We run outdoor rovers for research teams. Their crews need a robot arm on the deck to lift tools, turn knobs and open drawers by remote control.

We request a design for a five-axis rover arm with a two-jaw gripper:

1. It carries 3 kg in the gripper anywhere in its reach.
2. It reaches at least 1,000 mm from its turning axis. On a panel 950 mm from that axis, the level gripper reaches every height from the deck to 500 mm above it.
3. It sweeps 170° from side to side within 30 s, and goes from its lowest to its highest position within 20 s.
4. The jaws open to 80 mm. The gripper turns knobs endlessly with at least 2 N m.
5. It still turns with a full load when the rover leans 15°.
6. It holds its load without power. The rover's stop loop cuts all drives.
7. Drivers will hit things. Pushed up or down, the empty gripper gives way below 80 N, powered or not, and works on afterwards.
8. It weighs at most 12.5 kg. Its fixed base stays inside a 300 mm circle.
9. The deck has six M6 bolts on a 230 mm circle and four on a 72 mm circle. All stand 8 mm out of the deck.
10. The rover supplies 24 V, 30 V while charging, and at most 8 A. Supply, CAN bus and stop loop come through one eight-pole plug of the 16 mm aviation type. The arm reports its joint positions.
11. It works outdoors in blown sand and showers.
12. Crews change any motor with hand tools, without soldering.
13. We need 20 a year, at a build cost of no more than €8,000 each, including any tooling.

## Design

**1. What 3 kg at arm's length asks**

The payload weighs 29.4 N. I estimate the arm's own weight and add it:
- Shoulder: 29.4 N × 1.05 m = 31 N m, plus 34 for the arm, makes 65 N m.
- Elbow, forearm level: 29.4 N × 0.794 m = 23 N m, plus 18, makes 41 N m.
- Wrist pitch: 29.4 N × 0.229 m = 6.7 N m, plus 1.9, makes 8.6 N m.
- Base: the tilting moment is about 70 N m. On a 15° slope it asks 70 × sin 15° = 18 N m of the turning drive.

**2. Push the two big joints, gear the rest**

A worm drive of the base's size at the shoulder would need 2.7 times the base motor's rated torque (65 against 24 N m). One at the elbow would add its weight 475 mm up the arm. Strain-wave joints with brakes would take too much of the €8,000. A bought 1,200 N linear actuator has gearing, self-locking screw, end switches and potentiometer in one body, so shoulder and elbow get one each.

Their levers are long: at least 165 mm at the shoulder and 174 mm at the elbow.
- Shoulder: 1,200 N × 0.165 m = 198 N m.
- Elbow: 1,200 N × 0.174 m = 209 N m.

Shorter levers would let the arm fold, but play in the screw is magnified at the gripper. At full reach it grows 1,053 / 165 = 6.4 times; an 80 mm lever would double that. The brief asks for a working window, not folding, so I take the long levers. Strokes of 125 and 100 mm swing the joints by 38° and 30°.

**3. One square tube between two flat ones**

The upper arm is a 30 mm square tube with 2 mm walls, 475 mm between pivots. At most the shoulder actuator brings 1,200 N × 212 mm = 254 N m, and 254 N m / 1,940 mm³ = 131 MPa, about half the yield of 6061-T6. The lug plates that take both rods are screwed to dowels pressed through the tube, as a weld would soften it where it bends most.

A single forearm tube beside the arm would carry the load 28 mm off centre and twist the elbow. Two 50 × 20 mm tubes, 36.8 mm apart, straddle the arm instead. Their tail holds the elbow actuator between them.

**4. A base that carries tilt and stays put**

A planetary motor alone would have to give and hold the full 18 N m. A worm on a 72-tooth bronze wheel turns 0.8 N m into 0.8 × 72 × 0.42 = 24 N m and should lock by friction.

One crossed roller bearing, 35 × 95 × 15 mm, takes weight and tilt: 2 × 70 N m / 0.066 m = 2.1 kN, against 22.3 kN static. A milled pedestal leads this to the four inner deck bolts through steel inserts. Pedestal and worm block form one grease bath. The block swings about a dowel to set the backlash.

**5. A wrist that slips before it breaks**

The pitch motor lies above the beams, behind the wrist. Its belt, 16 to 48 teeth, gives 4 × 3 × 0.95 = 11.4 N m. A current limit would protect nothing with the power off, so a friction clutch sits inside the belt wheel: 2 faces × 760 N × 0.35 × 22.7 mm = 12 N m. That lies between the payload's 8.6 and the drive's peak of 14.2. The angle sensor reads a magnet in the wrist's pin, behind the clutch, and still reads truly after a slip.

Roll is belted 20 to 72: 0.8 × 3.6 × 0.95 = 2.7 N m. The drum runs on two 6004 bearings over a hollow spindle with a slip ring, so it needs no end stop. Both wrist motors have holding brakes.

**6. Jaws on one screw**

A Tr8 × 2 screw with right-hand and left-hand halves closes both jaws and locks itself. Each nut gets about 188 N. I expect guide friction to leave 90 N at the pads. Holding 3 kg then needs a friction of 29.4 / (2 × 90) = 0.16, which rubber should give.

**7. Making twenty a year**

No piece needs a mould or a die:
- Floor plate, lugs and cheeks: laser-cut 6061, with holes reamed where pivot pins sit.
- Arm, beams, motor rail and gripper channel: sawn stock sections, then drilled or milled.
- Pedestal, turntable, worm block, yoke and beam ends: milled from plate.
- Pins, sleeves, spindle and drum: turned. The pins of shoulder, elbow and actuators are hardened 420 stainless, ground; the wrist's is 303, which isn't magnetic and doesn't disturb the angle sensor.
- Skirt and jaws: 5052 sheet, which takes bending.
- Junction box: printed in PA12, since its cable ways would be slow to mill.

Bought parts include actuators, gear motors, worm wheel, bearings, belts, lead screw, slip rings and sensors.

**8. Cables through five moving joints**

Supply, CAN and stop loop enter at one GX16 socket. A relay and a transistor in series each cut the motor supply when the loop opens. A 24-circuit slip ring leads to a junction board between the cheeks, where five looms plug in. Four loop into the upper arm with slack; three go on along the forearm. Every motor and actuator has its own keyed socket.

**9. Order of assembly**

1. Fit board, socket and worm block to the floor plate. Build turntable, wheel, bearing and pedestal as one unit and set it on.
2. Screw the worm in through the wheel's teeth, set the backlash, fill the bath and close the skirt. Push the foam ring over the socket's thread.
3. Press sleeves and dowels into the upper arm, and the discs onto the shoulder's sleeve. Ream both pivot sleeves again, because pressing closes them, then fit the bushes. Pin in arm and shoulder actuator.
4. Set the clutch on the bench. Build the wrist and close the two beams round it.
5. Pin on the forearm, then the elbow actuator.
6. Build the jaw slide with its belt in place, and fit frame, slide, motor and jaws.

For service the skirt's halves come off sideways.

**10. Check against the brief**

1. Payload: met by calculation at every joint; the wrist has least in hand, 11.4 N m rated against 8.6. Grip to be tested.
2. Reach: met, 1,112 mm. At 950 mm the level gripper covers 65 mm below the deck to 552 mm above.
3. Speed: met at rated speeds. 170° takes 170 / 6.7 = 25 s; the longer stroke takes 125 / 8 = 16 s.
4. Jaws and knobs: the opening is met with 90 mm, and the roll drive with 2.7 N m. A smooth round knob may slip between the pads first: 40 mm across, 2 N m asks a friction of 2 / (2 × 90 × 0.02) = 0.56. To be tested.
5. Slope: met, 24 N m against 18.
6. Holding and stop: self-locking under vibration and the stop circuit are to be tested. The pitch motor's brake must hold 8.6 / 3 = 2.9 N m at the gearbox's shaft; its rating has still to be specified.
7. Giving way: calculated at the pads of a level gripper as (12 + 1.9) / 0.229 = 61 N; to be tested, as friction varies. Within 174 mm of the wrist's axis it takes over 80 N: missed there. Missed too at the pads once it is pitched over 43°, as the lever shrinks. Even a clutch set to the payload's 8.6 N m would miss within (8.6 + 1.9) / 80 = 131 mm, so I ask the buyer: is under 80 N at the pads of a near-level gripper enough?
8. Mass and base: met, 11 kg estimated, and a 269 mm circle over the socket, without the rover's plug.
9. Deck: met; the inner bolts get 7.8 mm of thread, the outer ones 5.
10. Supply: met for current. Drives at peak and brakes take 6.1 A, and the electronics bring it to about 6.4, against 8. Not shown for 30 V: it heats the 24 V brakes' coils (30 / 24)² = 1.6 times as much, so they need a lower holding voltage or a rating for 30 V. All joints have sensors.
11. Weather: missed. A lip and greased felt guard the base, and a foam ring fills the 3 mm between its socket's thread and the skirt. But the wrist belts and the jaw screw are open. The belts need covers, which add mass; their shape round the swinging wrist has still to be worked out. They must also keep the clutch's linings dry, as below a friction of 0.25 these let the payload sink. With the jaws shut, a nut stands 1 mm from the screw's pulley, so no bellows fits: the nuts need wipers, at the cost of at most 10 mm of jaw opening, and their seats have to be worked out too. Then the arm is to be tested in sand and showers.
12. Repair: no motor needs soldering. The pitch motor's pinion and bearing are glued to its shaft and need heat to come off, so its spares come with both and their mounting plates fitted, and are screwed to the rail as one. Met by calculation, as the endless belt lets such a unit in: held 25 mm nearer the wrist, it asks 136 mm of belt round the wheel, 196 for the two straight runs and 36 round the bearing's plate, together 368 of the belt's 385. Roll and jaw motors unplug and unscrew. The actuators come out once their pins are drawn; their spares need the bronze sleeves glued in. The base motor needs the worm drawn first. That comes out in one with its bearings, keeper and encoder, once its set screw is loosened through the grease nipple's hole. If a dead motor leaves that screw out of reach, the encoder must be prised off and the worm turned by its hub; to be tested.
13. Cost: not costed. Bought actuators, stock sections and the absence of moulds serve it; drives made to order and a hob for the worm wheel don't. All must be quoted and added up against the €8,000.

Trade-offs and open points:
- The arm doesn't fold, and the level gripper comes no nearer than about 870 mm.
- A hard jolt under full load can slip the wrist. Before the rover drives, the controller therefore hangs a loaded gripper straight down, where the load has no lever on the wrist; that costs clearance below.
- The model below has no belt covers and no nut wipers yet. These, the wrist's distance from its end stops, the brakes, the cost and the buyer's answer on giving way hold up its release.
- At its end stops the clutch can't give further that way. The controller must keep the wrist short of them, by an angle still to be worked out.
- The actuators, the planetary gear motors and the worm wheel are made to order, so crews need spares.
- The belts are endless, and changing one means partly opening wrist or gripper.

design.py (build123d, millimetres) builds the pieces and their assembly, and ends with product, the parts list, where each made piece names the folder of its shop programs. Its other words: bodies: what moves as one, the first standing still; joins: how the copies of a body hold; joints: a tree, each at 0 in the pose drawn; stops: copies that meet at the end of a range; loops: pins that close a linkage; couples: gears, screws, belts and cables; cables: drawn only; order: each copy with the way it comes from, and how far; show: about six seconds of the product at work; stands: false if it is held, hung or bolted down; mounted: what a wall, door or bench holds; yearly: how many are made in a year; spec: the ratings, loads, sizes and flows of such a product; drives: what moves each axis; tools: tool points with their payload. Part 1 of 4:

FILE: design.py
"""Five-axis rover arm: a worm-driven turntable, shoulder and elbow pushed by linear actuators, a belt-driven wrist and a screw gripper."""
from math import acos, asin, atan2, cos, degrees, pi, radians, sin, sqrt, tan

from build123d import *


# ---------------------------------------------------------------- axes and pose
SHOULDER_X, SHOULDER_Z = 59, 59
ARM_L, FOREARM_L = 475, 565
ARM_LEAN, FOREARM_DIP, WRIST_DIP, ROLL = 15, 11, 13, 48
BASE_RANGE, PITCH_RANGE = 95, 80  # from the middle to each stop; the roll is endless

# ---------------------------------------------------------------- fits and standard parts
PLAY, SLACK = 0.2, 0.4  # room at a machined face, and at a face that is sawn, rolled or extruded
PIN_FLOAT = 0.6  # a pin's circlips stand so much wider than what lies between them
RUN, SLIP = 0.05, 0.03  # play of a shaft that runs, and of one that slips in
SLEEVE_PRESS, PRESS, SEAT = 0.05, 0.04, 0.02  # interference of a sleeve, of a dowel or bush, and of a bearing's outer ring
G6 = -0.01  # a journal whose bearing slips on
LEAD_IN, THIN_LEAD_IN = 0.5, 0.3
PITCH = {2.5: 0.45, 3: 0.5, 4: 0.7, 5: 0.8, 6: 1.0}
CLEAR = {2.5: 2.9, 3: 3.4, 4: 4.5, 5: 5.5, 6: 6.6}
SINK = 2.24  # ISO 10642 head, in diameters
PEG, PEG_FIT = (4, 10), 0.02  # ISO 2338 dowels; their holes are reamed so much under size to grip, and over size to slip
PIVOT_D, EYE_PIN_D = 10, 8
PIN_PLAY = {PIVOT_D: SLIP, EYE_PIN_D: RUN}
BUSH_OD, BUSH_L, BUSH_FLANGE = 12, 10, 1
WASHER = (4.3, 9, 0.8)  # ISO 7089 M4: bore, outside, thickness
CIRCLIP = {8: (0.8, 7.6, 3.2, 1.5, 1.2), 10: (1, 9.6, 3.3, 1.8, 1.5), 20: (1.2, 19, 4, 2.6, 2)}  # DIN 471: thickness, groove, lug, back, plier hole
CLIP_ROOM = 0.1  # a groove is so much wider than its ring
SMALL_BEARING, ROLL_BEARING, WORM_BEARING = (8, 22, 7), (20, 42, 12), (10, 26, 8)  # 608, 6004 and 7000 A
SENSOR_D, SENSOR_PITCH, SENSOR_L, SENSOR_GAP = 5, 0.5, 30, 1.5  # the base's Hall home switch
HALL, HALL_BOSS, HALL_SCREW, HALL_TAP = (14, 36, 4), 1.5, 14, 8  # the pitch's angle sensor, whose chip lies on the wrist's axis
DISC_MAGNET, HALL_GAP = (6, 2.5), 0.8  # what it reads, in the end of the wrist's pin
TRACK_RING = (45, 51, 6)  # the roll's magnetic ring: bore, outside, width
READER, READER_SCREW, READER_GAP = (17, 24, 6.5), (12, 8), 0.25  # its read head, set on a shim
BASE_RING = dict(d=22, length=42, rotor=(7.8, 7), flange=(44.5, 2.4, 35))  # capsule slip ring; flange: across, thick, bolt circle
ROLL_RING = dict(d=12.5, length=16, rotor=(5, 3))
TRUNK, CORD, TWIN, LEAD = 5, 4, 3, 2.5  # looms of twelve cores, of up to seven and of two, and a sensor's lead
RING_LEADS, HALL_LEAD = 3.5, 3  # twelve of the slip ring's thin leads in shrunk sleeving, and the pitch sensor's lead
CABLE_SLEEVE, WAY = (CORD, 5.5, 8), 5.1  # a rubber sleeve, and the way that squeezes it onto its loom
GROMMET = dict(hole=16, panel=2, bore=12, outside=19, flange=2)
PLUG_D, PLUG_H = 8, 6  # the sealed, keyed socket of each motor and actuator
PANEL_PITCH, PANEL_FLANGE = 0.5, (10, 2)  # the same as a panel socket: its thread, and its hexagon

# ---------------------------------------------------------------- base
BASE_D, BASE_H = 260, 40
SKIRT_T, FLOOR_T, TABLE_T = 2, 5, 5
LIP_T, LIP_GAP = 2, 0.6  # the turntable's lip reaches over the skirt, and sheds rain and sand
RIM_GAP, FELT_T = 1.5, 2  # under the lip a greased felt strip wipes the skirt
SKIRT_BORE, SKIRT_H = BASE_D - 2 * SKIRT_T, BASE_H - LIP_T - LIP_GAP
FLOOR_D, TABLE_D = SKIRT_BORE - SLACK, SKIRT_BORE - 2 * RIM_GAP
SKIRT_SEAMS, SEAM_GAP, SKIRT_SCREW, SKIRT_TAP = (195, 15), 0.2, 8, 7  # where each half begins; gap and screws in degrees
DECK_PCD, DECK_BOLTS, DECK_HOLE, DECK_SINK = 230, 6, 8.7, 10.5  # M6 rivet bushes; all the rover's bolts stand 8 out of its deck
CENTRE_PCD, CENTRE_HOLE = 72, 10.5  # four more M6 go into steel inserts in the pedestal, and lead the tilting moment straight to the deck
INSERT_D, INSERT_HEAD, INSERT_ROOM, INSERT_TAP, INSERT_CAP = 10, (13, 2.5), 13.5, 8.8, 1
SOCKET_ANGLE, SOCKET_R, SOCKET_Z, SOCKET_HOLE, SOCKET_ROOM = 105, 126, 18.5, 16.25, 22  # GX16 panel socket
SOCKET_SEAL = (16, SOCKET_ROOM, 1.5)  # foam ring between its thread and the skirt, as squeezed: bore, outside, thickness
SOCKET_LEG, SOCKET_T, SOCKET_W, SOCKET_SCREW = 25, 3, 38, (14, 16)  # its bracket
SLEW_BORE, SLEW_OD, SLEW_W, SLEW_TRACK, SLEW_Z = 35, 95, 15, 66, 12  # crossed roller bearing
SLEW_INNER, SLEW_OUTER, SLEW_BOLTS, SLEW_SINK = 45, 83, 8, 4.4  # its bolt circles and counterbores
PEDESTAL_D, PEDESTAL_WELL, PILOT_H, TUNNEL = 58, 30, 2, (5.4, 5.5)  # tunnel: wide and high
PAN_D, PAN_BORE, PAN_T, PAN_H, PAN_CHORD, PAN_SCREW, PAN_PEG = 120, 115, 6.5, 21, 41, (30, 42), 36  # the pedestal's flange and rim
HUB_D, HUB_Z, HUB_RECESS = 96, 29, (46, 3.5)
STOP_R, STOP_D = 70, 10  # the stop lug under the turntable
MODULE, WHEEL_TEETH, WORM_PD, FLANK, BACKLASH = 1.5, 72, 18, 20, 0.04  # self-locking worm pair; each of the two has this backlash
WORM_Z, WHEEL_W, WHEEL_OD, WHEEL_RIM_D, WHEEL_RIM_TOP, WHEEL_WEB_D = 19.5, 12, 112, 102, 33, 74
WHEEL_SWINGS, WHEEL_EASE = (-44, -22, 0, 22, 44), (0.32, 0.15)  # degrees round the worm, and how the hob widens a gap there
WORM_LEAD, WHEEL_PD = pi * MODULE, MODULE * WHEEL_TEETH
WORM_X = (WHEEL_PD + WORM_PD) / 2
WORM_OD, WORM_ROOT = WORM_PD + 2 * MODULE, WORM_PD - 2.5 * MODULE
WORM_GROOVE = WORM_LEAD / 2 + BACKLASH - 2.5 * MODULE * tan(radians(FLANK))  # width at the root
WORM_L, WORM_HUB_D, WORM_NECK_D, WORM_HUB_END, WORM_SEAT, WORM_BORE_L, WORM_SET = 24, 13.94, 14, 28, -41, 14.5, 18.5
WORM_BUSH, WORM_RELIEF, WORM_NUT = (14 + SLIP, 5.5), (8.9, 1.5), (0.75, 16, 5)  # bore, length; neck, width; M10 pitch, flats, height
BLOCK_W, BLOCK_IN, BLOCK_OUT, BLOCK_R, BLOCK_LIP, BLOCK_PORT = 42, 17, 29, 5.5, (22, 2), 6
BATH_END, WHEEL_ROOM, SUMP_T, MOTOR_ROOM, GASKET_T, GASKET_W = 44, 113, 3, 28.5, 1.5, 4  # the block's half of the grease bath
NIPPLE = (5.5, 7, 3)  # DIN 71412 A M6: thread's length, flats, hexagon's height
BLOCK_SCREWS, BLOCK_PEG, MESH_HOLE, MESH_SINK = ((-17, -48), (17, -48), (23, -4), (23, 24)), (23, -34), 5, (9, 2.4)  # from the worm's middle
KEEPER_T, KEEPER_H, KEEPER_RECESS, KEEPER_HOLE, KEEPER_SCREW, KEEPER_TAP = 10, 28, 6.5, 8, 17, 10
KEEPER_SEAT, KEEPER_GAP = 1.5, 0.7  # its spigot goes so far into the block, and its flange stands so far off it
ENCODER_D, ENCODER_H, ENCODER_SHAFT, ENCODER_REACH = 22, 11.3, 6, 8.5  # kit encoder on the worm's end
BASE_MOTOR_Y, WALL_T, WALL_IN = 30.5, 8, 11
HOME_Z, HOME_W, HOME_T, HOME_H, HOME_SCREW = 29, 25, 8, 28.5, 7.5  # the two stop blocks, one of which holds the home switch
STRIP_T, STRIP_W, STRIP_ARC = 1.5, 6, 100  # the magnet covers the switch over one half of the travel, and so tells which way home lies
HOME_TIP = WHEEL_RIM_D / 2 + STRIP_T + SENSOR_GAP
STOP_ANGLES = [180 + s * (BASE_RANGE + degrees(asin((HOME_W + STOP_D) / 2 / STOP_R))) for s in (1, -1)]
BOARD_X, BOARD_R, BOARD_HOLLOW, BOARD_Y, BOARD_T, STANDOFF_L, STANDOFF_D = -20, 125, 62, 72, 1.6, 12, 4.2
BOARD_HOLES = [(x, s * y) for x, y in ((-44, 52), (-110, 40)) for s in (1, -1)]
PLUGS = {"base": (-27, 1), "wrist": (-50, 1), "supply": (-75, 1), "link": (-88, 1), "sensors": (-30, -1), "arm": (-55, -1)}  # x, and the board's end

# ---------------------------------------------------------------- shoulder and upper arm
ARM_W = 30
ARM_WALL, SLEEVE_D = 2, 16
DOWEL_L = ARM_W + SLACK  # the dowels stand proud of the tube, so that its tolerance doesn't count
DISC_D, DISC_T = 37, 4
SHOULDER_SLEEVE_L, SLEEVE_L = DOWEL_L + 2 * DISC_T, 34.4  # each pivot's sleeve fills its fork
GROMMET_X = 24  # from each pivot
CHEEK_T, CHEEK_HEEL, CHEEK_TOE, CHEEK_H, CHEEK_R = 8, -84, 82, 36, 22
CHEEK_GAP = SHOULDER_SLEEVE_L + 2 * BUSH_FLANGE + SLACK
CHEEK_Y = (CHEEK_GAP + CHEEK_T) / 2
POST_LEAN, POST_L, POST_W, POST_PIN = 24.5, 172, 36, 153
CHEEK_SCREWS, CHEEK_TAP, CHEEK_PEGS = (-73, -50, 50, 73), 12.5, (-34, 34)
LUG_T, LUG_FRONT, LUG_LOW, LUG_STEP, LUG_HIGH, LUG_SHORT, LUG_LONG = 5, -13, 241, 266, 292, 44, 80
LUG_PINS = {"shoulder": (254, 31), "elbow": (278, 70)}  # along the arm, behind it
LUG_PIN_L = 76
DOWELS, DOWEL_D, DOWEL_TAP = (250, 283), 10, 8.5

# ---------------------------------------------------------------- junction box between the cheeks
BOX_FRONT, BOX_REAR, BOX_W, BOX_H, BOX_WALL, BOX_END, LID_T = -31, -92, 40, 31, 2, 8, 5
BOX_BOSS, BOX_SCREWS = (6, 4), [(-43.5, 10), (-79.5, -10)]  # the board's rests: across, high
LID_SCREW, LID_PILOT, LID_HOLE = (2.9, 13), (2.3, 10), 3.2
JUNCTION_L, JUNCTION_W, JUNCTION_PLUG = 44, 35, 6  # the board, and the height of its sockets
JUNCTION = {"wrist": (-58.5, 2.8, 4.5), "arm": (-58.5, -2.8, -4.5), "pitch": (-58.5, 8.4, 10), "elbow": (-53, -8.4, -10),
            "roll": (-58.5, 14, 16), "gripper": (-58.5, -14, -16), "shoulder": (-68, -8.4, -10)}  # a socket's x and y, and its way's y

# ---------------------------------------------------------------- actuators
ROD_D, EYE_W, EYE_BORE, EYE_COLLAR = 20, 19.8, 10, 13
SHOULDER_UNIT = dict(closed=230, stroke=125, mouth=206, case=(20, 44), width=38, tube=32, offset=37, motor=(37, 121))
ELBOW_UNIT = dict(closed=175, stroke=100, mouth=140, case=(11, 33), width=35, tube=32, offset=45, motor=(36, 92))
ACTUATOR_FORCE, ACTUATOR_SPEED = 1200, 8  # N and mm/s

# ---------------------------------------------------------------- forearm
BEAM_H, BEAM_W = 50, 20
BEAM_WALL = 2
BEAM_GAP = SLEEVE_L + 2 * BUSH_FLANGE + SLACK
BEAM_Y, BEAM_OUT = (BEAM_GAP + BEAM_W) / 2, BEAM_GAP / 2 + BEAM_W
TAIL_END, TAIL_SEAM, TAIL_DROP, TAIL_HEEL, TAIL_KNEE, TAIL_PIN = -246, -218, -70, 9, -42, (-233, -41)
NOSE_SEAM, MIDDLE_SEAM, SEAM_LINE = 22, 293, (1, 0.2)  # the middle seam is a line round a whole tube
STOP_PIN, STOP_PIN_R = (5, 24), 20  # ISO 2338 dowels in the noses, which the yoke's arms meet
TENON_L, TENON_RELIEF, TENON_SCREWS, TENON_TAP = 44, 4.5, (18, 36), 11.5
TENON_H, TENON_W = BEAM_H - 2 * BEAM_WALL - SLACK, BEAM_W - 2 * BEAM_WALL - SLACK
TENON_LOW = BEAM_WALL - BEAM_H / 2  # its screws draw a tenon onto the lower wall
CROSS_PINS, CROSS_PIN_D, CROSS_PIN_L, CROSS_THREAD, CROSS_SLOT = (81, 256), 8, 46, 14, (1.5, 2)
CROSS_COLLAR = (12, 2)
SPACER_D, SPIGOT_D, SPACER_TAP = 14, 10, 16
CLIPS, CLIP_D, CLIP_T, CLIP_REACH = (130, 330), 8, 1.2, 12  # cable clips, which squeeze their three looms
LEAD_CLIP_X, LEAD_CLIP_REACH, CLIP_SCREW, CLIP_PILOT = 490, 9.5, (3.9, 9.5), 3.2

# ---------------------------------------------------------------- gear motors and belts
PLANET_28 = dict(d=28, gear=33, length=71, shaft=6, flat=5.5, reach=16, boss=16, circle=22)
PLANET_32 = dict(d=32, gear=36, length=85, shaft=6, flat=5.5, reach=20, boss=16, circle=26)
PLANET_32_KEYED = dict(PLANET_32, shaft=8, flat=None, reach=31)
KEY, KEY_SEAT, KEY_WAY, PLUG_BACK = (16, 2), 1.2, 1, 8  # DIN 6885 A, its depth in shaft and hub; a side socket from a motor's rear
RATING = {"base": (80, 0.8, 1.2), "pitch": (12, 4, 5), "roll": (45, 0.8, 1.2), "jaw": (100, 0.35, 0.5)}  # rpm, rated and peak N m
SPUR_D, SPUR_GEAR, SPUR_CAN, SPUR_L, SPUR_OFF, SPUR_SHAFT, SPUR_BOSS, SPUR_CIRCLE = 37, 24, 34.5, 68, 7, (6, 5.5, 21), (12, 6), 31
HTD = {3: dict(back=0.8, land=0.38, tooth=[(0.35, 1.15), (0.65, 0.94), (0.88, 0.55), (1.0, 0)], groove=(2.2, 1.25), tip=0.25),
       5: dict(back=1.17, land=0.57, tooth=[(0.58, 1.94), (1.07, 1.61), (1.44, 0.97), (1.58, 0.3), (1.85, 0)], groove=(3.3, 2.2), tip=0.5)}
PITCH_BELT = dict(pitch=5, width=15, teeth=77, wheels=(48, 16))
ROLL_BELT = dict(pitch=3, width=9, teeth=100, wheels=(72, 20))  # tooth counts
JAW_BELT = dict(pitch=3, width=9, teeth=53, wheels=(24, 20))
BOSS_ROOM, FLAT_L = 0.25, 12
PULLEY_HUB, PULLEY_FLANGE, PULLEY_FACE = 7.5, 1.2, 10.3
PULLEY_MID = PULLEY_HUB + PULLEY_FLANGE + PULLEY_FACE / 2


def pitch_radius(belt, wheel):
    return belt["wheels"][wheel] * belt["pitch"] / (2 * pi)


def tip_radius(belt, wheel):
    return pitch_radius(belt, wheel) - HTD[belt["pitch"]]["land"]


def groove_radius(belt, wheel):
    """The circle on which a wheel's round grooves are centred."""
    width, depth = HTD[belt["pitch"]]["groove"]
    return tip_radius(belt, wheel) - depth + width / 2


def centres(belt):
    """The distance between the axes at which the belt is taut."""
    r1, r2 = pitch_radius(belt, 0), pitch_radius(belt, 1)
    free = belt["teeth"] * belt["pitch"] - pi * (r1 + r2)
    return (free + sqrt(free**2 - 8 * (r1 - r2) ** 2)) / 4


# ---------------------------------------------------------------- wrist
YOKE_H, YOKE_IN, YOKE_R, YOKE_CORNER, BRIDGE_X, BAR_X, YOKE_FRONT, BAR_END = 28, 13, 5.5, 7, 60, 62, 70, -98
YOKE_OUT = round((BEAM_GAP - SLACK) / 2 - BUSH_FLANGE, 1)
YOKE_ARM = YOKE_OUT - YOKE_IN
WHEEL_D, WHEEL_DISC, WHEEL_LINE, FLANGE_D, FLANGE_T = 80, 8.5, (1.5, 0.6), 79, 1.2
WHEEL_FREE, FLANGE_BORE, WHEEL_SCREWS, YOKE_WAY = 0.3, 58, [(20, 7), (20, -7)], 47
WRIST_WHEEL_W = 2 * YOKE_IN - WHEEL_FREE - FLANGE_T
# The wheel slips between two linings when the arm is pushed into something: 2 faces x 760 N x 0.35 x 22.7 mm = 12 N m.
# The payload asks 8.6, and the gearbox bears 14.2.
SLIP_TORQUE = 12
LINING, CLUTCH_WEB, CLUTCH_RECESS, CLUTCH_BARREL, CLUTCH_BUSH_L = (38, 52, 1.5), 4, 53, 35, 6.5  # lining: bore, outside, thickness
PRESSURE_T, CLUTCH_PEG_R, CLUTCH_PEG_DEPTH = 2, 13.75, 7.7  # the pressure plate, and the dowels that key it
DISC_SPRING, SPRING_SET = (20.4, 40, 1, 2.3), 0.5  # DIN 2093 C: bore, outside, thickness, free height; and how far the nut presses it
LOCK_NUT, LOCK_PITCH, LOCK_SLOT, LOCK_RELIEF = (20, 32, 6), 1, (4, 2), (18.4, 2)  # KM 4, and the relief under its thread
WEB_Z = WHEEL_DISC + LINING[2]
PRESSURE_Z = WEB_Z + CLUTCH_WEB + LINING[2]
LOCK_NUT_Z = PRESSURE_Z + PRESSURE_T + DISC_SPRING[3] - SPRING_SET
WRIST_PIN_HEAD, PIN_FLAT, PIN_SET, PIN_SET_R = 11.5, (7, 0.5), (4, 6), 13  # the pin turns with the yoke: its flat and set screw
PITCH_BELT_Y = -YOKE_IN + (WHEEL_DISC + WRIST_WHEEL_W) / 2
PITCH_MOTOR_Z, PITCH_MOTOR_Y = 41.5, -11
PITCH_MOTOR_X = FOREARM_L - sqrt(centres(PITCH_BELT) ** 2 - PITCH_MOTOR_Z**2)
RAIL, RAIL_T, RAIL_NEAR, RAIL_BOLTS, RAIL_SLOT, RAIL_FILLET = 30, 3, -80, (11, 23), 3, 3.5
RIVET_NUT_D, RIVET_NUT_HEAD = 7, 1
RAIL_Z = BEAM_H / 2 + RIVET_NUT_HEAD
EAR_BACK, EAR_R, EAR_T, BEARING_EAR_R, BEARING_EAR_T, EAR_LIP_D, EAR_SCREWS, EAR_TAP = 19, 18, 6, 14.5, 8, 19, (-7, 7), 6
RAIL_X = PITCH_MOTOR_X - EAR_BACK
PINION_W, PINION_GAP, PINION_BORE = WRIST_WHEEL_W - WHEEL_DISC, 1, PLANET_32_KEYED["shaft"] + SLIP
PINION_Y = PITCH_BELT_Y - PINION_W / 2
BEARING_EAR_Y = PINION_Y + PINION_W + PINION_GAP
KEY_Z = PITCH_BELT_Y - PITCH_MOTOR_Y
ROLL_MOTOR_Y, ROLL_SLOT = -centres(ROLL_BELT), 3
GUARD_T, GUARD_H, GUARD_REAR, GUARD_SCREW, GUARD_TAP = 6, 26, -44, 5, 7.5
SPINDLE_FOOT, SPINDLE_SEAT, SPINDLE_PILOT, SPINDLE_BORE, SPINDLE_TAP = 27, 79, 13, 10, 7
ROLL_RING_X = 81  # where the slip ring seats in the spindle
SPINDLE_SCREWS = [(y, z) for y in (-4.5, 4.5) for z in (-8.5, 8.5)]
BORE_CLIP = (1.75, 44.5, 5.9, 4.1, 2.5)  # DIN 472 42: thickness, groove, lug, back, plier hole
DRUM_D = 2 * tip_radius(ROLL_BELT, 0)
DRUM_REAR, DRUM_TEETH = 77, 10.5
ROLL_BELT_X = DRUM_REAR + DRUM_TEETH / 2
DRUM_PILOT, DRUM_TAP = (46, 2), 10.5
DRUM_SCREWS = [(y, z) for y in (-22, 22) for z in (-16.5, 16.5)]

# ---------------------------------------------------------------- gripper
FRAME_X, FRAME_L, FRAME_W, FRAME_H, FRAME_T = 116, 160, 60, 25, 3
WINDOW, BELT_NOTCH, NOTCH_R = (130.5, 3, 12, 18), 13, 3  # window: middle and size
SCREW_X, SCREW_D, SCREW_LEAD, JOURNAL_D = 133, 8, 2, 5  # Tr8 x 2, its ends turned below the root of 5.5
GUIDE_Z, GUIDE_D, GUIDE_BUSH, GUIDE_SEAT = 20, 8, (10, 20), 4  # bushes and seats
END_T, END_SCREW, END_TAP, END_BUSH, COLLAR = 6, 10, 8, (7, 5, 11), (10, 6)  # bush: outside, length, flange
END_Y = FRAME_L / 2 - END_T
JAW_BELT_Y = -1
CARRIER_IN, CARRIER_OUT, CARRIER_W, CARRIER_H, CARRIER_FLOOR, CARRIER_SLOT = 32, 54, 53, 26, 44, 27
TONGUE_IN, TONGUE_STEP, TONGUE_END, TONGUE_W = 47, 142.5, 169, 41
NUT_BODY, NUT_FLANGE, NUT_BOSS, NUT_CIRCLE = (10.2, 10), (22, 3.5), 1.5, 16  # Tr8 flange nut
JAW_T, JAW_BEND, JAW_W, JAW_BACK, JAW_EDGE, JAW_ROOT, JAW_HEEL, JAW_FLAT, JAW_KNEE, JAW_TIP = 2, 2, 50, 59, 26, 147, (153, 49), 205, 222, 45
JAW_RELIEF = 2
JAW_SCREWS = [(x, z) for x in (152, 164) for z in (-14.5, 14.5)]
FACE_L, FACE_SET, PAD_T, PAD_L = 44, 1, 2, 46.5  # the pads run out to the jaws' tips
GRIP_X = JAW_FLAT + 1 + PAD_L / 2
JAW_SHUT, JAW_OPEN = JAW_EDGE + FACE_SET - PAD_T, END_Y - CARRIER_OUT
JAW_MOTOR_Y = JAW_BELT_Y + PULLEY_MID + 0.5 + SPUR_BOSS[1]
JAW_MOTOR_Z = -centres(JAW_BELT)
BRACKET_T, BRACKET_FOOT, BRACKET_SLOT = 3, 25, 3
BRACKET_SCREWS = [(x, y) for x in (124, 136) for y in (26, 36)]


# ================================================================ helpers
def polar(radius, angle):
    return radius * cos(radians(angle)), radius * sin(radians(angle))


def circle_of(diameter, count, start=0):
    return [polar(diameter / 2, start + 360 * k / count) for k in range(count)]


def facing(at, way, x_way=None):
    """A place whose z looks along way."""
    return Plane(origin=at, x_dir=x_way, z_dir=way).location


def half_section(*corners):
    """The sketch of a round piece, from (diameter, z) corners."""
    with BuildSketch(Plane.XZ) as half:
        Polygon(*[(d / 2, z) for d, z in corners], align=None)
    return half.sketch


def drilled(d, depth):
    return Solid.make_cylinder(d / 2, depth, Plane.XY.offset(-depth))


def tapped(m, depth):
    """A blind thread at its major diameter, and the core hole two pitches deeper."""
    return drilled(m, depth).fuse(drilled(m - PITCH[m], depth + 2 * PITCH[m]))


def bored(d, depth, mouth=None):
    """A hole with a 90 degree mouth: a lead-in, or a countersink."""
    mouth = mouth or d + 2 * LEAD_IN
    cone = (mouth - d) / 2
    return drilled(d, depth).fuse(Solid.make_cone(d / 2, mouth / 2, cone, Plane.XY.offset(-cone)))


def sunk(m, depth):
    return bored(CLEAR[m], depth, SINK * m)


def groove(d, z):
    """Corners of the DIN 471 groove that begins at z on a shaft of d."""
    thick, floor = CIRCLIP[round(d)][:2]
    return [(d, z), (floor, z), (floor, z + thick + CLIP_ROOM), (d, z + thick + CLIP_ROOM)]


def toothed(belt, wheel):
    """The sketch of an HTD wheel: round grooves, and a radius at each tip for the belt's root."""
    form = HTD[belt["pitch"]]
    with BuildSketch() as teeth:
        Circle(tip_radius(belt, wheel))
        with PolarLocations(groove_radius(belt, wheel), belt["wheels"][wheel]):
            Circle(form["groove"][0] / 2, mode=CUT)
        fillet(teeth.vertices(), form["tip"])
    return teeth.sketch


UP, DOWN = (0, 0, 1), (0, 0, -1)
LOW = (Align.CENTER, Align.CENTER, Align.MIN)
HIGH = (Align.CENTER, Align.CENTER, Align.MAX)
CUT = Mode.SUBTRACT

# ================================================================ base
DECK_HOLES, CENTRE_HOLES = circle_of(DECK_PCD, DECK_BOLTS, 30), circle_of(CENTRE_PCD, 4, 45)
INNER_HOLES = circle_of(SLEW_INNER, SLEW_BOLTS, 180 / SLEW_BOLTS)
OUTER_HOLES = circle_of(SLEW_OUTER, SLEW_BOLTS)
PAN_HOLES = [(s * PAN_SCREW[0], t * PAN_SCREW[1]) for s in (-1, 1) for t in (-1, 1)]
PAN_PEGS = [(s * PAN_PEG, 0) for s in (-1, 1)]
FLOOR_PEGS = PAN_PEGS + [(WORM_X + BLOCK_PEG[0], BLOCK_PEG[1])]
PEG_TIGHT, PEG_FREE, PEG_DEPTH = PEG[0] - PEG_FIT, PEG[0] + PEG_FIT, PEG[1] / 2 + 1
WORM_BACK = WORM_SEAT - 2 * WORM_BEARING[2]
BLOCK_Y = WORM_BACK - KEEPER_SEAT
MESH_HOLES = [(WORM_X + x, y) for x, y in BLOCK_SCREWS]
STOP_BLOCKS = [Rot(0, 0, angle - 90) * Pos(0, STOP_R, FLOOR_T) for angle in STOP_ANGLES]
BLOCK_HOLES = [tuple((block * Pos(s * HOME_SCREW, 0)).position)[:2] for block in STOP_BLOCKS for s in (-1, 1)]
BLOCK_TAP = 8.5
SOCKET_BRACKET = Rot(0, 0, SOCKET_ANGLE + 90) * Pos(0, -SOCKET_R, FLOOR_T)
FOOT_HOLES = [(s * SOCKET_SCREW[0], SOCKET_SCREW[1]) for s in (-1, 1)]
SOCKET_HOLES = [tuple((SOCKET_BRACKET * Pos(x, y)).position)[:2] for x, y in FOOT_HOLES]
SKIRT_SCREWS = [seam + angle for seam in SKIRT_SEAMS for angle in (SKIRT_SCREW, 180 - SKIRT_SCREW)]
TABLE_SCREWS, TABLE_PEGS = ([(x, s * CHEEK_Y) for x in along for s in (-1, 1)] for along in (CHEEK_SCREWS, CHEEK_PEGS))
RING_HOLES, RING_SEAT = circle_of(BASE_RING["flange"][2], 3), HUB_Z + HUB_RECESS[1]
HUB_TAP = 8.5


def outward(radius, angle, z):
    return facing((*polar(radius, angle), z), (*polar(1, angle), 0), UP)


def make_floor_plate():
    with BuildPart() as plate:
        Cylinder(FLOOR_D / 2, FLOOR_T, align=LOW)
        with Locations(*[facing((x, y, 0), DOWN) for x, y in DECK_HOLES]):
            add(bored(DECK_HOLE, FLOOR_T, DECK_SINK), mode=CUT)
        for places, d in ((CENTRE_HOLES, CENTRE_HOLE), (BOARD_HOLES, STANDOFF_D), (SOCKET_HOLES, 4), (FLOOR_PEGS, PEG_TIGHT)):
            with Locations(*places):
                Hole(d / 2)
        with Locations(*[outward(FLOOR_D / 2, angle, FLOOR_T / 2) for angle in SKIRT_SCREWS]):
            add(tapped(2.5, SKIRT_TAP), mode=CUT)
        with Locations(*[facing((x, y, 0), DOWN) for x, y in PAN_HOLES + BLOCK_HOLES]):
            add(sunk(4, FLOOR_T), mode=CUT)
        with Locations(*[facing((x, y, 0), DOWN) for x, y in MESH_HOLES]):
            CounterBoreHole(MESH_HOLE / 2, MESH_SINK[0] / 2, MESH_SINK[1])
    return plate.part


def skirt_half(seam):
    """With its two screws out it comes away sideways, and lays board, fuse, plugs and worm open."""
    with BuildPart() as half:
        with BuildSketch(Plane.XZ.rotated((0, 0, seam + SEAM_GAP / 2))):
            with Locations((SKIRT_BORE / 2, 0)):
                Rectangle(SKIRT_T, SKIRT_H, align=Align.MIN)
        revolve(axis=Axis.Z, revolution_arc=180 - SEAM_GAP)
        for angle in (SKIRT_SCREW, 180 - SKIRT_SCREW):
            with BuildSketch(Plane(outward(BASE_D / 2, seam + angle, 0))):
                SlotCenterToCenter(FLOOR_T, CLEAR[2.5])
            extrude(amount=-3 * SKIRT_T, mode=CUT)
    return half.part


def make_skirt():
    return skirt_half(SKIRT_SEAMS[0])


def make_rear_skirt():
    with BuildPart() as skirt:
        add(skirt_half(SKIRT_SEAMS[1]))
        with Locations(outward(BASE_D / 2, SOCKET_ANGLE, SOCKET_Z)):
            add(drilled(SOCKET_ROOM, 3 * SKIRT_T), mode=CUT)
    return skirt.part


def make_socket_bracket():
    """A length of angle along x; its foot points to +y."""
    leg, t = SOCKET_LEG, SOCKET_T
    with BuildPart() as bracket:
        with BuildSketch(Plane.YZ):
            Polygon((0, 0), (leg, 0), (leg, t), (t, t), (t, leg), (0, leg), align=None)
        extrude(amount=SOCKET_W / 2, both=True)
        with Locations(*FOOT_HOLES):
            Hole(CLEAR[4] / 2)
        with Locations(facing((0, 0, SOCKET_Z - FLOOR_T), (0, -1, 0))):
            Hole(SOCKET_HOLE / 2)
    return bracket.part


def make_pedestal():
    """Carries the bearing's inner ring. Its flange is the wheel's half of the grease bath; the looms lie in a tunnel under it."""
    seat, spigot, c = SLEW_Z - FLOOR_T, SLEW_BORE - RUN, LEAD_IN
    with BuildPart() as pedestal:
        revolve(half_section((PEDESTAL_WELL, 0), (PAN_D, 0), (PAN_D, PAN_H), (PAN_BORE, PAN_H), (PAN_BORE, PAN_T), (PEDESTAL_D, PAN_T),
                             (PEDESTAL_D, seat), (spigot, seat), (spigot, seat + PILOT_H - c),
                             (spigot - 2 * c, seat + PILOT_H), (PEDESTAL_WELL, seat + PILOT_H)), Axis.Z)
        with Locations((PAN_CHORD, 0)):
            Box(PAN_D, PAN_D, PAN_H, align=(Align.MIN, Align.CENTER, Align.MIN), mode=CUT)  # the worm block's gasket bears on this face
        Box(TUNNEL[0], 2 * PAN_D, TUNNEL[1], align=LOW, mode=CUT)
        with Locations(*[facing((x, y, 0), DOWN) for x, y in INNER_HOLES]):
            add(sunk(4, seat), mode=CUT)
        with Locations(*[facing((x, y, 0), DOWN) for x, y in PAN_PEGS]):
            add(bored(PEG_FREE, PAN_T), mode=CUT)
        with Locations(*[(x, y, PAN_T) for x, y in CENTRE_HOLES]):
            add(drilled(INSERT_ROOM, INSERT_HEAD[1]), mode=CUT)
            add(drilled(INSERT_D, PAN_T), mode=CUT)
        with Locations(*PAN_HOLES):
            Hole(4 / 2)
    return pedestal.part


INSERT_L = FLOOR_T + PAN_T - PLAY


def make_deck_insert():
    """Pressed into the pedestal up to its head, it reaches through the floor plate. It is blind, so that no bolt can meet the bearing."""
    (head, high), d, c = INSERT_HEAD, INSERT_D + PRESS, LEAD_IN
    with BuildPart() as insert:
        revolve(half_section((0, 0), (d - 2 * c, 0), (d, c), (d, INSERT_L - high), (head, INSERT_L - high), (head, INSERT_L), (0, INSERT_L)), Axis.Z)
        with Locations(facing((0, 0, 0), DOWN)):
            add(drilled(6, INSERT_TAP), mode=CUT)
            add(drilled(6 - PITCH[6], INSERT_L - INSERT_CAP), mode=CUT)
    return insert.part


def make_turntable():
    with BuildPart() as table:
        with Locations((0, 0, BASE_H)):
            Cylinder(BASE_D / 2, LIP_T, align=HIGH)
            Cylinder(TABLE_D / 2, TABLE_T, align=HIGH)
            Cylinder((HUB_D - RUN) / 2, BASE_H - HUB_Z, align=HIGH)
        chamfer(table.edges().group_by(Axis.Z)[0], LEAD_IN)
        with Locations((-STOP_R, 0, BASE_H)):
            Cylinder(STOP_D / 2, BASE_H - HUB_Z, align=HIGH)
        with Locations(facing((0, 0, HUB_Z), DOWN)):
            CounterBoreHole((BASE_RING["d"] + PLAY) / 2, HUB_RECESS[0] / 2, HUB_RECESS[1])
        for places, d in ((RING_HOLES, 4), (BOX_SCREWS, 3), (TABLE_PEGS, PEG_TIGHT)):
            with Locations(*places):
                Hole(d / 2)
        with Locations(*[facing((x, y, BASE_H - TABLE_T), DOWN) for x, y in TABLE_SCREWS]):
            add(sunk(4, TABLE_T), mode=CUT)
        with Locations(*[facing((x, y, HUB_Z), DOWN) for x, y in OUTER_HOLES]):
            add(tapped(4, HUB_TAP), mode=CUT)
    return table.part


def wheel_gap():
    """The involute gap of the wheel's middle plane, screwed round the worm's axis as the hob leaves it."""
    pressure, pitch = radians(FLANK), WHEEL_PD / 2

    def flank(r, swing):
        roll = acos(pitch * cos(pressure) / r)
        half = (WORM_LEAD / 2 + BACKLASH) / WHEEL_PD - tan(pressure) + pressure + tan(roll) - roll
        return WORM_X - r * cos(half), r * sin(half) + radians(swing) ** 2 * (WHEEL_EASE[0] + WHEEL_EASE[1] * (r - pitch))

    with BuildPart() as gap:
        for swing in WHEEL_SWINGS:
            across, up = polar(1, swing)
            with BuildSketch(Plane((WORM_X, WORM_LEAD * swing / 360, 0), x_dir=(-across, 0, up), z_dir=(-up, 0, -across))):
                with BuildLine():
                    side = [flank(pitch + k * MODULE, swing) for k in (-1.25, 0, 1.25)]
                    other = [(x, -y) for x, y in side[::-1]]
                    ThreePointArc(*side)
                    Line(side[-1], other[0])
                    ThreePointArc(*other)
                    Line(other[-1], side[0])
                make_face()
        loft()
    return gap.part


def make_worm_wheel():
    """Throated, so that it touches the worm along a line. z = 0 is the middle of the teeth; it is clamped between bearing and turntable."""
    seat, hub, c = SLEW_Z + SLEW_W - WORM_Z, HUB_Z - WORM_Z, LEAD_IN
    low, top = -WHEEL_W / 2, WHEEL_RIM_TOP - WORM_Z
    with BuildPart() as wheel:
        revolve(half_section((SLEW_OD + 2 * c, low), (WHEEL_OD, low), (WHEEL_OD, -low), (WHEEL_RIM_D, -low), (WHEEL_RIM_D, top),
                             (HUB_D + 2 * c, top), (HUB_D, top - c), (HUB_D, hub),
                             (WHEEL_WEB_D, hub), (WHEEL_WEB_D, seat), (SLEW_OD, seat), (SLEW_OD, low + c)), Axis.Z)
        Torus(WORM_X, WORM_PD / 2 - MODULE, mode=CUT)
        with Locations(*OUTER_HOLES):
            Hole(CLEAR[4] / 2)
        with PolarLocations(0, WHEEL_TEETH):
            add(wheel_gap(), mode=CUT)
    return wheel.part


WORM_STUD = WORM_BACK - WORM_NUT[2] - 1


def worm_blank():
    """z = 0 is the middle of the thread. The hub, at +z, runs in a bush and takes the motor's shaft; at -z are journal, nut and encoder."""
    m, stub, shaft, (neck, relief) = WORM_BEARING[0], ENCODER_SHAFT - SLIP, PLANET_28["shaft"], WORM_RELIEF
    tip = WORM_BACK - KEEPER_T - ENCODER_REACH
    half, taper, c = WORM_L / 2, (WORM_OD - WORM_NECK_D) / 2 * tan(radians(30)), LEAD_IN
    with BuildPart() as blank:
        revolve(half_section((0, tip), (stub - 2 * c, tip), (stub, tip + c), (stub, WORM_STUD), (m - 2 * c, WORM_STUD), (m, WORM_STUD + c),
                             (m, WORM_BACK), (neck, WORM_BACK), (neck, WORM_BACK + relief), (m, WORM_BACK + relief), (m, WORM_SEAT),
                             (WORM_NECK_D, WORM_SEAT), (WORM_NECK_D, -half), (WORM_OD, taper - half),
                             (WORM_OD, half - taper), (WORM_HUB_D, half), (WORM_HUB_D, WORM_HUB_END - c), (WORM_HUB_D - 2 * c, WORM_HUB_END),
                             (shaft + 2 * c, WORM_HUB_END), (shaft, WORM_HUB_END - c),
                             (shaft, WORM_HUB_END - WORM_BORE_L), (0, WORM_HUB_END - WORM_BORE_L)), Axis.Z)
    return blank.part


def make_worm():
    rise = (WORM_OD - WORM_ROOT) / 2 + 0.2
    flare = rise * tan(radians(FLANK))
    with BuildSketch(Plane.XZ) as gap:
        Polygon((WORM_ROOT / 2, -WORM_GROOVE / 2), (WORM_ROOT / 2 + rise, -WORM_GROOVE / 2 - flare),
                (WORM_ROOT / 2 + rise, WORM_GROOVE / 2 + flare), (WORM_ROOT / 2, WORM_GROOVE / 2), align=None)
    turn = Solid.sweep(gap.sketch.face(), Wire([Edge.make_helix(WORM_LEAD, WORM_LEAD, WORM_ROOT / 2)]), is_frenet=True)
    with BuildPart() as worm:
        add(worm_blank())
        for k in range(-3, 3):
            add(Pos(0, 0, k * WORM_LEAD) * turn, mode=CUT)
        with Locations(facing((WORM_HUB_D / 2, 0, WORM_SET), (1, 0, 0))):
            add(drilled(3, WORM_HUB_D / 2), mode=CUT)
    return worm.part


WALL_BORE = PLANET_28["boss"] + SLIP


def make_worm_block():
    """One piece, bored in line for the worm's bearings, its bush and the motor's boss. The origin is the middle of the worm.
    It swings a little about its dowel, which sets the backlash. Its floor and walls close the pedestal's pan, and the worm dips in its sump."""
    half, wall, lip, face = WORM_Z - FLOOR_T, BASE_MOTOR_Y - WALL_T, WORM_SEAT + BLOCK_LIP[1], -BLOCK_W / 2
    with BuildPart() as block:
        with BuildSketch() as plan:
            Polygon((face, BLOCK_Y), (BLOCK_OUT, BLOCK_Y), (BLOCK_OUT, BASE_MOTOR_Y), (-WALL_IN, BASE_MOTOR_Y), (-WALL_IN, BATH_END),
                    (face, BATH_END), align=None)
            fillet(plan.vertices().sort_by_distance((-WALL_IN, BASE_MOTOR_Y))[0], BLOCK_R)
        extrude(amount=half, both=True)
        with BuildSketch(Plane.XY.offset(PAN_T - half)):
            with Locations((-WORM_X, 0)):
                Circle(WHEEL_ROOM / 2)
            with Locations((BLOCK_IN, lip)):
                RectangleRounded(WORM_X, wall - lip, BLOCK_R, align=(Align.MAX, Align.MIN))
        extrude(amount=2 * half, mode=CUT)
        with BuildSketch(Plane.XY.offset(SUMP_T - half)):
            with Locations((0, lip)):
                RectangleRounded(2 * BLOCK_IN, wall - lip, BLOCK_R, align=(Align.CENTER, Align.MIN))
        extrude(amount=PAN_T - SUMP_T, mode=CUT)
        with Locations(facing((0, BATH_END, 0), (0, 1, 0))):
            add(drilled(MOTOR_ROOM, BATH_END - BASE_MOTOR_Y), mode=CUT)
        with Locations(facing((0, BLOCK_Y, 0), (0, -1, 0), (1, 0, 0))):
            add(bored(WORM_BEARING[1], WORM_SEAT - BLOCK_Y, WORM_BEARING[1] + LEAD_IN), mode=CUT)
            add(drilled(BLOCK_LIP[0], lip - BLOCK_Y), mode=CUT)
            with Locations(*motor_holes(PLANET_28)):
                Hole(CLEAR[3] / 2)  # through the lip too, for the driver
            with Locations((-KEEPER_SCREW, 0), (KEEPER_SCREW, 0)):
                add(tapped(4, KEEPER_TAP), mode=CUT)
        with Locations(facing((0, BASE_MOTOR_Y, 0), (0, 1, 0))):
            add(bored(WALL_BORE, WALL_T), mode=CUT)
        with Locations(facing((BLOCK_OUT, WORM_SET, 0), (1, 0, 0))):
            add(drilled(BLOCK_PORT, BLOCK_OUT), mode=CUT)  # tapped for the grease nipple; the set screw's key passes here
        with Locations(*[facing((x, y, -half), DOWN) for x, y in BLOCK_SCREWS]):
            add(tapped(4, BLOCK_TAP), mode=CUT)
        with Locations(facing((*BLOCK_PEG, -half), DOWN)):
            add(bored(PEG_FREE, PEG_DEPTH), mode=CUT)
    return block.part


def make_bath_gasket():
    """Closed-cell NBR foam, stuck to the worm block. The pedestal squeezes it by a third."""
    with BuildPart() as gasket:
        with BuildSketch():
            Rectangle(2 * BATH_END, PAN_H, align=(Align.CENTER, Align.MIN))
            with Locations((0, PAN_T)):
                Rectangle(2 * (BATH_END - GASKET_W), PAN_H, align=(Align.CENTER, Align.MIN), mode=CUT)
        extrude(amount=GASKET_T)
    return gasket.part


KEEPER_SPIGOT = (WORM_BEARING[1] - RUN, KEEPER_SEAT + KEEPER_GAP)


def make_keeper():
    """Its spigot nips the bearings' outer rings at z = 0, and its flange stays off the block even if both are 0.25 narrow.
    It carries the encoder on its other face."""
    across, long = KEEPER_SPIGOT
    with BuildPart() as keeper:
        Cylinder(across / 2, long, align=LOW)
        chamfer(keeper.edges().group_by(Axis.Z)[0], THIN_LEAD_IN)
        with BuildSketch(Plane.XY.offset(long)):
            RectangleRounded(BLOCK_W, KEEPER_H, 2)
        extrude(amount=KEEPER_T - long)
        with Locations(facing((0, 0, 0), DOWN)):
            CounterBoreHole(KEEPER_HOLE / 2, BLOCK_LIP[0] / 2, KEEPER_RECESS)
        with Locations((-KEEPER_SCREW, 0), (KEEPER_SCREW, 0)):
            Hole(CLEAR[4] / 2)
    return keeper.part


def make_worm_bush():
    """Takes the worm's side load, which the motor's shaft couldn't bear. Pressing closes its bore by 0.03, and leaves 0.06 of play."""
    (bore, length), outside, c = WORM_BUSH, WALL_BORE + PRESS, THIN_LEAD_IN
    with BuildPart() as bush:
        revolve(half_section((bore, 0), (outside, 0), (outside, length - c), (outside - 2 * c, length), (bore, length)), Axis.Z)
    return bush.part


def make_switch_block():
    """The turntable's lug meets its end."""
    with BuildPart() as block:
        Box(HOME_W, HOME_T, HOME_H, align=LOW)
        with Locations(*[facing((s * HOME_SCREW, 0, 0), DOWN) for s in (-1, 1)]):
            add(tapped(4, BLOCK_TAP), mode=CUT)
        with Locations(facing((0, 0, HOME_Z - FLOOR_T), (0, -1, 0))):
            Hole(SENSOR_D / 2)
    return block.part


def make_controller_board():
    with BuildPart() as board:
        with BuildSketch():
            Circle(BOARD_R)
            Circle(BOARD_HOLLOW, mode=CUT)
            with Locations((BOARD_X, 0)):
                Rectangle(BOARD_R, 2 * BOARD_Y, align=(Align.MAX, Align.CENTER), mode=Mode.INTERSECT)
            with Locations(*BOARD_HOLES):
                Circle(3.2 / 2, mode=CUT)
        extrude(amount=BOARD_T)
    return board.part


# ================================================================ junction box: x and y are the turntable's
BOX_X, BOX_L = (BOX_FRONT + BOX_REAR) / 2, BOX_FRONT - BOX_REAR
BOX_WAYS = {name: (BOX_REAR + BOX_END / 2 if name == "shoulder" else BOX_FRONT - BOX_END / 2, y) for name, (_, _, y) in JUNCTION.items()}
RING_SOCKETS = ("wrist", "arm")
LID_HOLES = [(BOX_X + s * (BOX_L - BOX_END) / 2, 0) for s in (-1, 1)]


def box_half(high, way):
    """A shell that is open at z = 0 and lies toward way. Its thick ends hold half of each way."""
    with BuildPart() as half:
        with BuildSketch():
            with Locations((BOX_X, 0)):
                RectangleRounded(BOX_L, BOX_W, 1)
        extrude(amount=way * high)
        with BuildSketch():
            with Locations((BOX_X, 0)):
                Rectangle(BOX_L - 2 * BOX_END, BOX_W - 2 * BOX_WALL)
        extrude(amount=way * (high - BOX_WALL), mode=CUT)
        for name, (x, y) in BOX_WAYS.items():
            with Locations(facing((x, y, 0), (1, 0, 0))):
                Cylinder((RING_LEADS if name in RING_SOCKETS else WAY) / 2, BOX_END, mode=CUT)
    return half.part


def make_junction_box():
    """The slip ring's leads and the five looms plug into the board on its floor."""
    across, high = BOX_BOSS
    with BuildPart() as case:
        add(box_half(BOX_H, -1))
        with Locations(*[(x, s * y, -BOX_H) for x, y in BOX_SCREWS for s in (-1, 1)]):
            Cylinder(across / 2, high, align=LOW)
        with Locations(*BOX_SCREWS):
            Hole(CLEAR[3] / 2)
        with Locations(*LID_HOLES):
            add(drilled(*LID_PILOT), mode=CUT)
    return case.part


def make_junction_lid():
    """It clamps every loom in its way."""
    with BuildPart() as lid:
        add(box_half(LID_T, 1))
        with Locations(*LID_HOLES):
            Hole(LID_HOLE / 2)
    return lid.part


def make_junction_board():
    with BuildPart() as board:
        with BuildSketch():
            with Locations((BOX_X, 0)):
                RectangleRounded(JUNCTION_L, JUNCTION_W, 1)
            with Locations(*BOX_SCREWS):
                Circle(3.2 / 2, mode=CUT)
        extrude(amount=BOARD_T)
    return board.part


# ================================================================ shoulder and upper arm
def on_post(along, across):
    lean = radians(POST_LEAN)
    return CHEEK_HEEL - along * sin(lean) + across * cos(lean), along * cos(lean) + across * sin(lean)


POST_HOLE = on_post(POST_PIN, POST_W / 2)
CHEEK_PINS = (((SHOULDER_X, SHOULDER_Z - BASE_H), PIVOT_D), (POST_HOLE, EYE_PIN_D))

def make_cheek():
    """y = 0 is milled, and stands on the turntable over two dowels."""
    crook = on_post((CHEEK_H - POST_W * sin(radians(POST_LEAN))) / cos(radians(POST_LEAN)), POST_W)
    with BuildPart() as cheek:
        with BuildSketch() as outline:
            Polygon((CHEEK_HEEL, 0), (CHEEK_TOE, 0), (CHEEK_TOE, CHEEK_H), crook, on_post(POST_L, POST_W), on_post(POST_L, 0), align=None)
            fillet(outline.vertices().sort_by_distance((CHEEK_TOE, CHEEK_H))[0], CHEEK_R)
            fillet(outline.vertices().sort_by_distance(crook)[0], CHEEK_T / 2)
            fillet(outline.vertices().sort_by(Axis.Y)[-2:], 1.5)
        extrude(amount=CHEEK_T)
        for at, d in CHEEK_PINS:
            with Locations((*at, CHEEK_T)):
                add(bored(d, CHEEK_T), mode=CUT)
        with Locations(*[facing((x, 0, CHEEK_T / 2), (0, -1, 0)) for x in CHEEK_SCREWS]):
            add(tapped(4, CHEEK_TAP), mode=CUT)
        with Locations(*[facing((x, 0, CHEEK_T / 2), (0, -1, 0)) for x in CHEEK_PEGS]):
            add(bored(PEG_FREE, PEG_DEPTH), mode=CUT)
    return cheek.part


def make_shoulder_disc():
    """Pressed onto the shoulder's sleeve, flush with its end."""
    with BuildPart() as disc:
        Cylinder(DISC_D / 2, DISC_T, align=LOW)
        chamfer(disc.edges().filter_by(GeomType.CIRCLE), LEAD_IN)
        Hole(SLEEVE_D / 2)
    return disc.part


ARM_BORES = (((0, ARM_L), SLEEVE_D), (DOWELS, DOWEL_D))
GROMMETS = [(GROMMET_X, 1), (ARM_L - GROMMET_X, 1), (ARM_L - GROMMET_X, -1)]  # along the arm, and in its rear or front wall


def make_upper_arm():
    """A square tube from the shoulder along x. The looms come and go through grommets, clear of the sleeves and of the tube's ends."""
    with BuildPart() as arm:
        with BuildSketch(Plane.XZ):
            with Locations((ARM_L / 2, 0)):
                SlotCenterToCenter(ARM_L, ARM_W)
        extrude(amount=ARM_W / 2, both=True)
        for places, d in ARM_BORES:
            with Locations(*[facing((x, -ARM_W / 2, 0), (0, -1, 0)) for x in places]):
                add(bored(d, ARM_W, d + 2 * THIN_LEAD_IN), mode=CUT)
        Box(3 * ARM_L, ARM_W - 2 * ARM_WALL, ARM_W - 2 * ARM_WALL, mode=CUT)
        with Locations(*[facing((x, 0, s * ARM_W / 2), (0, 0, s)) for x, s in GROMMETS]):
            add(drilled(GROMMET["hole"], ARM_WALL), mode=CUT)
    return arm.part


def arm_sleeve(length):
    """Pressing closes its thin wall, so the bore is sized last: it is reamed through again to H7 in the arm, with the discs on."""
    d, half, c = SLEEVE_D + SLEEVE_PRESS, length / 2, THIN_LEAD_IN
    with BuildPart() as sleeve:
        revolve(half_section((BUSH_OD + 2 * c, -half), (d - 2 * c, -half), (d, c - half), (d, half - c), (d - 2 * c, half),
                             (BUSH_OD + 2 * c, half), (BUSH_OD, half - c), (BUSH_OD, c - half)), Axis.Z)
    return sleeve.part


def make_shoulder_sleeve():
    return arm_sleeve(SHOULDER_SLEEVE_L)


def make_pivot_sleeve():
    return arm_sleeve(SLEEVE_L)


def eye_sleeve(length):
    """Set in an actuator's eye with retaining compound, up to its collar. It turns on the pin, and centres the eye in its fork."""
    d, half, c = EYE_BORE - SLIP, length / 2, THIN_LEAD_IN
    with BuildPart() as sleeve:
        revolve(half_section((EYE_PIN_D + 2 * c, -half), (EYE_COLLAR, -half), (EYE_COLLAR, -EYE_W / 2), (d, -EYE_W / 2), (d, half - c),
                             (d - 2 * c, half), (EYE_PIN_D, half), (EYE_PIN_D, c - half)), Axis.Z)
    return sleeve.part


def make_post_sleeve():
    return eye_sleeve(CHEEK_GAP - SLACK)


def make_tail_sleeve():
    return eye_sleeve(BEAM_GAP - SLACK)


def make_lug_sleeve():
    return eye_sleeve(DOWEL_L - PLAY)


def make_lug_dowel():
    """Pressed through the upper arm. The lugs are screwed to its ends, as a weld would soften the tube where it is bent most."""
    with BuildPart() as dowel:
        Cylinder((DOWEL_D + PRESS) / 2, DOWEL_L)
        chamfer(dowel.edges().filter_by(GeomType.CIRCLE), THIN_LEAD_IN)
        with Locations(*[facing((0, 0, s * DOWEL_L / 2), (0, 0, s)) for s in (-1, 1)]):
            add(tapped(5, DOWEL_TAP), mode=CUT)
    return dowel.part


def make_near_lug():
    with BuildPart() as lug:
        with BuildSketch() as outline:
            Polygon((LUG_LOW, LUG_FRONT), (LUG_HIGH, LUG_FRONT), (LUG_HIGH, LUG_LONG), (LUG_STEP, LUG_LONG),
                    (LUG_STEP, LUG_SHORT), (LUG_LOW, LUG_SHORT), align=None)
            fillet(outline.vertices(), LUG_T / 2)
        extrude(amount=LUG_T)
        with Locations(*[(x, y, LUG_T) for x, y in LUG_PINS.values()]):
            add(bored(EYE_PIN_D, LUG_T), mode=CUT)
        with Locations(*[(x, 0, LUG_T) for x in DOWELS]):
            add(sunk(5, LUG_T), mode=CUT)
    return lug.part


def make_far_lug():
    with BuildPart() as lug:
        mirror(make_near_lug(), about=Plane.XY)
    return lug.part


CHEEK_GRIP, BEAM_GRIP, LUG_GRIP = (width + PIN_FLOAT for width in (CHEEK_GAP + 2 * CHEEK_T, 2 * BEAM_OUT, DOWEL_L + 2 * LUG_T))
PINS = {"shoulder": (PIVOT_D, CHEEK_GRIP), "pivot": (PIVOT_D, BEAM_GRIP), "post": (EYE_PIN_D, CHEEK_GRIP),
        "tail": (EYE_PIN_D, BEAM_GRIP), "lug": (EYE_PIN_D, LUG_GRIP, LUG_PIN_L)}  # diameter, grip between the circlips, length


def pin(size, grip, length=None):
    d, c = size - PIN_PLAY[size], LEAD_IN
    half = length / 2 if length else grip / 2 + 2.5
    side = [*groove(d, grip / 2), (d, half - c), (d - 2 * c, half), (0, half)]
    with BuildPart() as piece:
        revolve(half_section(*[(across, -z) for across, z in side[::-1]], *side), Axis.Z)
    return piece.part


def make_shoulder_pin():
    return pin(*PINS["shoulder"])


def make_pivot_pin():
    return pin(*PINS["pivot"])


def make_post_pin():
    return pin(*PINS["post"])


def make_tail_pin():
    return pin(*PINS["tail"])


def make_lug_pin():
    return pin(*PINS["lug"])


# ================================================================ forearm
NOSE_X = FOREARM_L - NOSE_SEAM
TENON_HOLES = [TAIL_SEAM + x for x in TENON_SCREWS] + [NOSE_X - x for x in TENON_SCREWS]
RAIL_HOLES = [RAIL_X - x for x in RAIL_BOLTS]
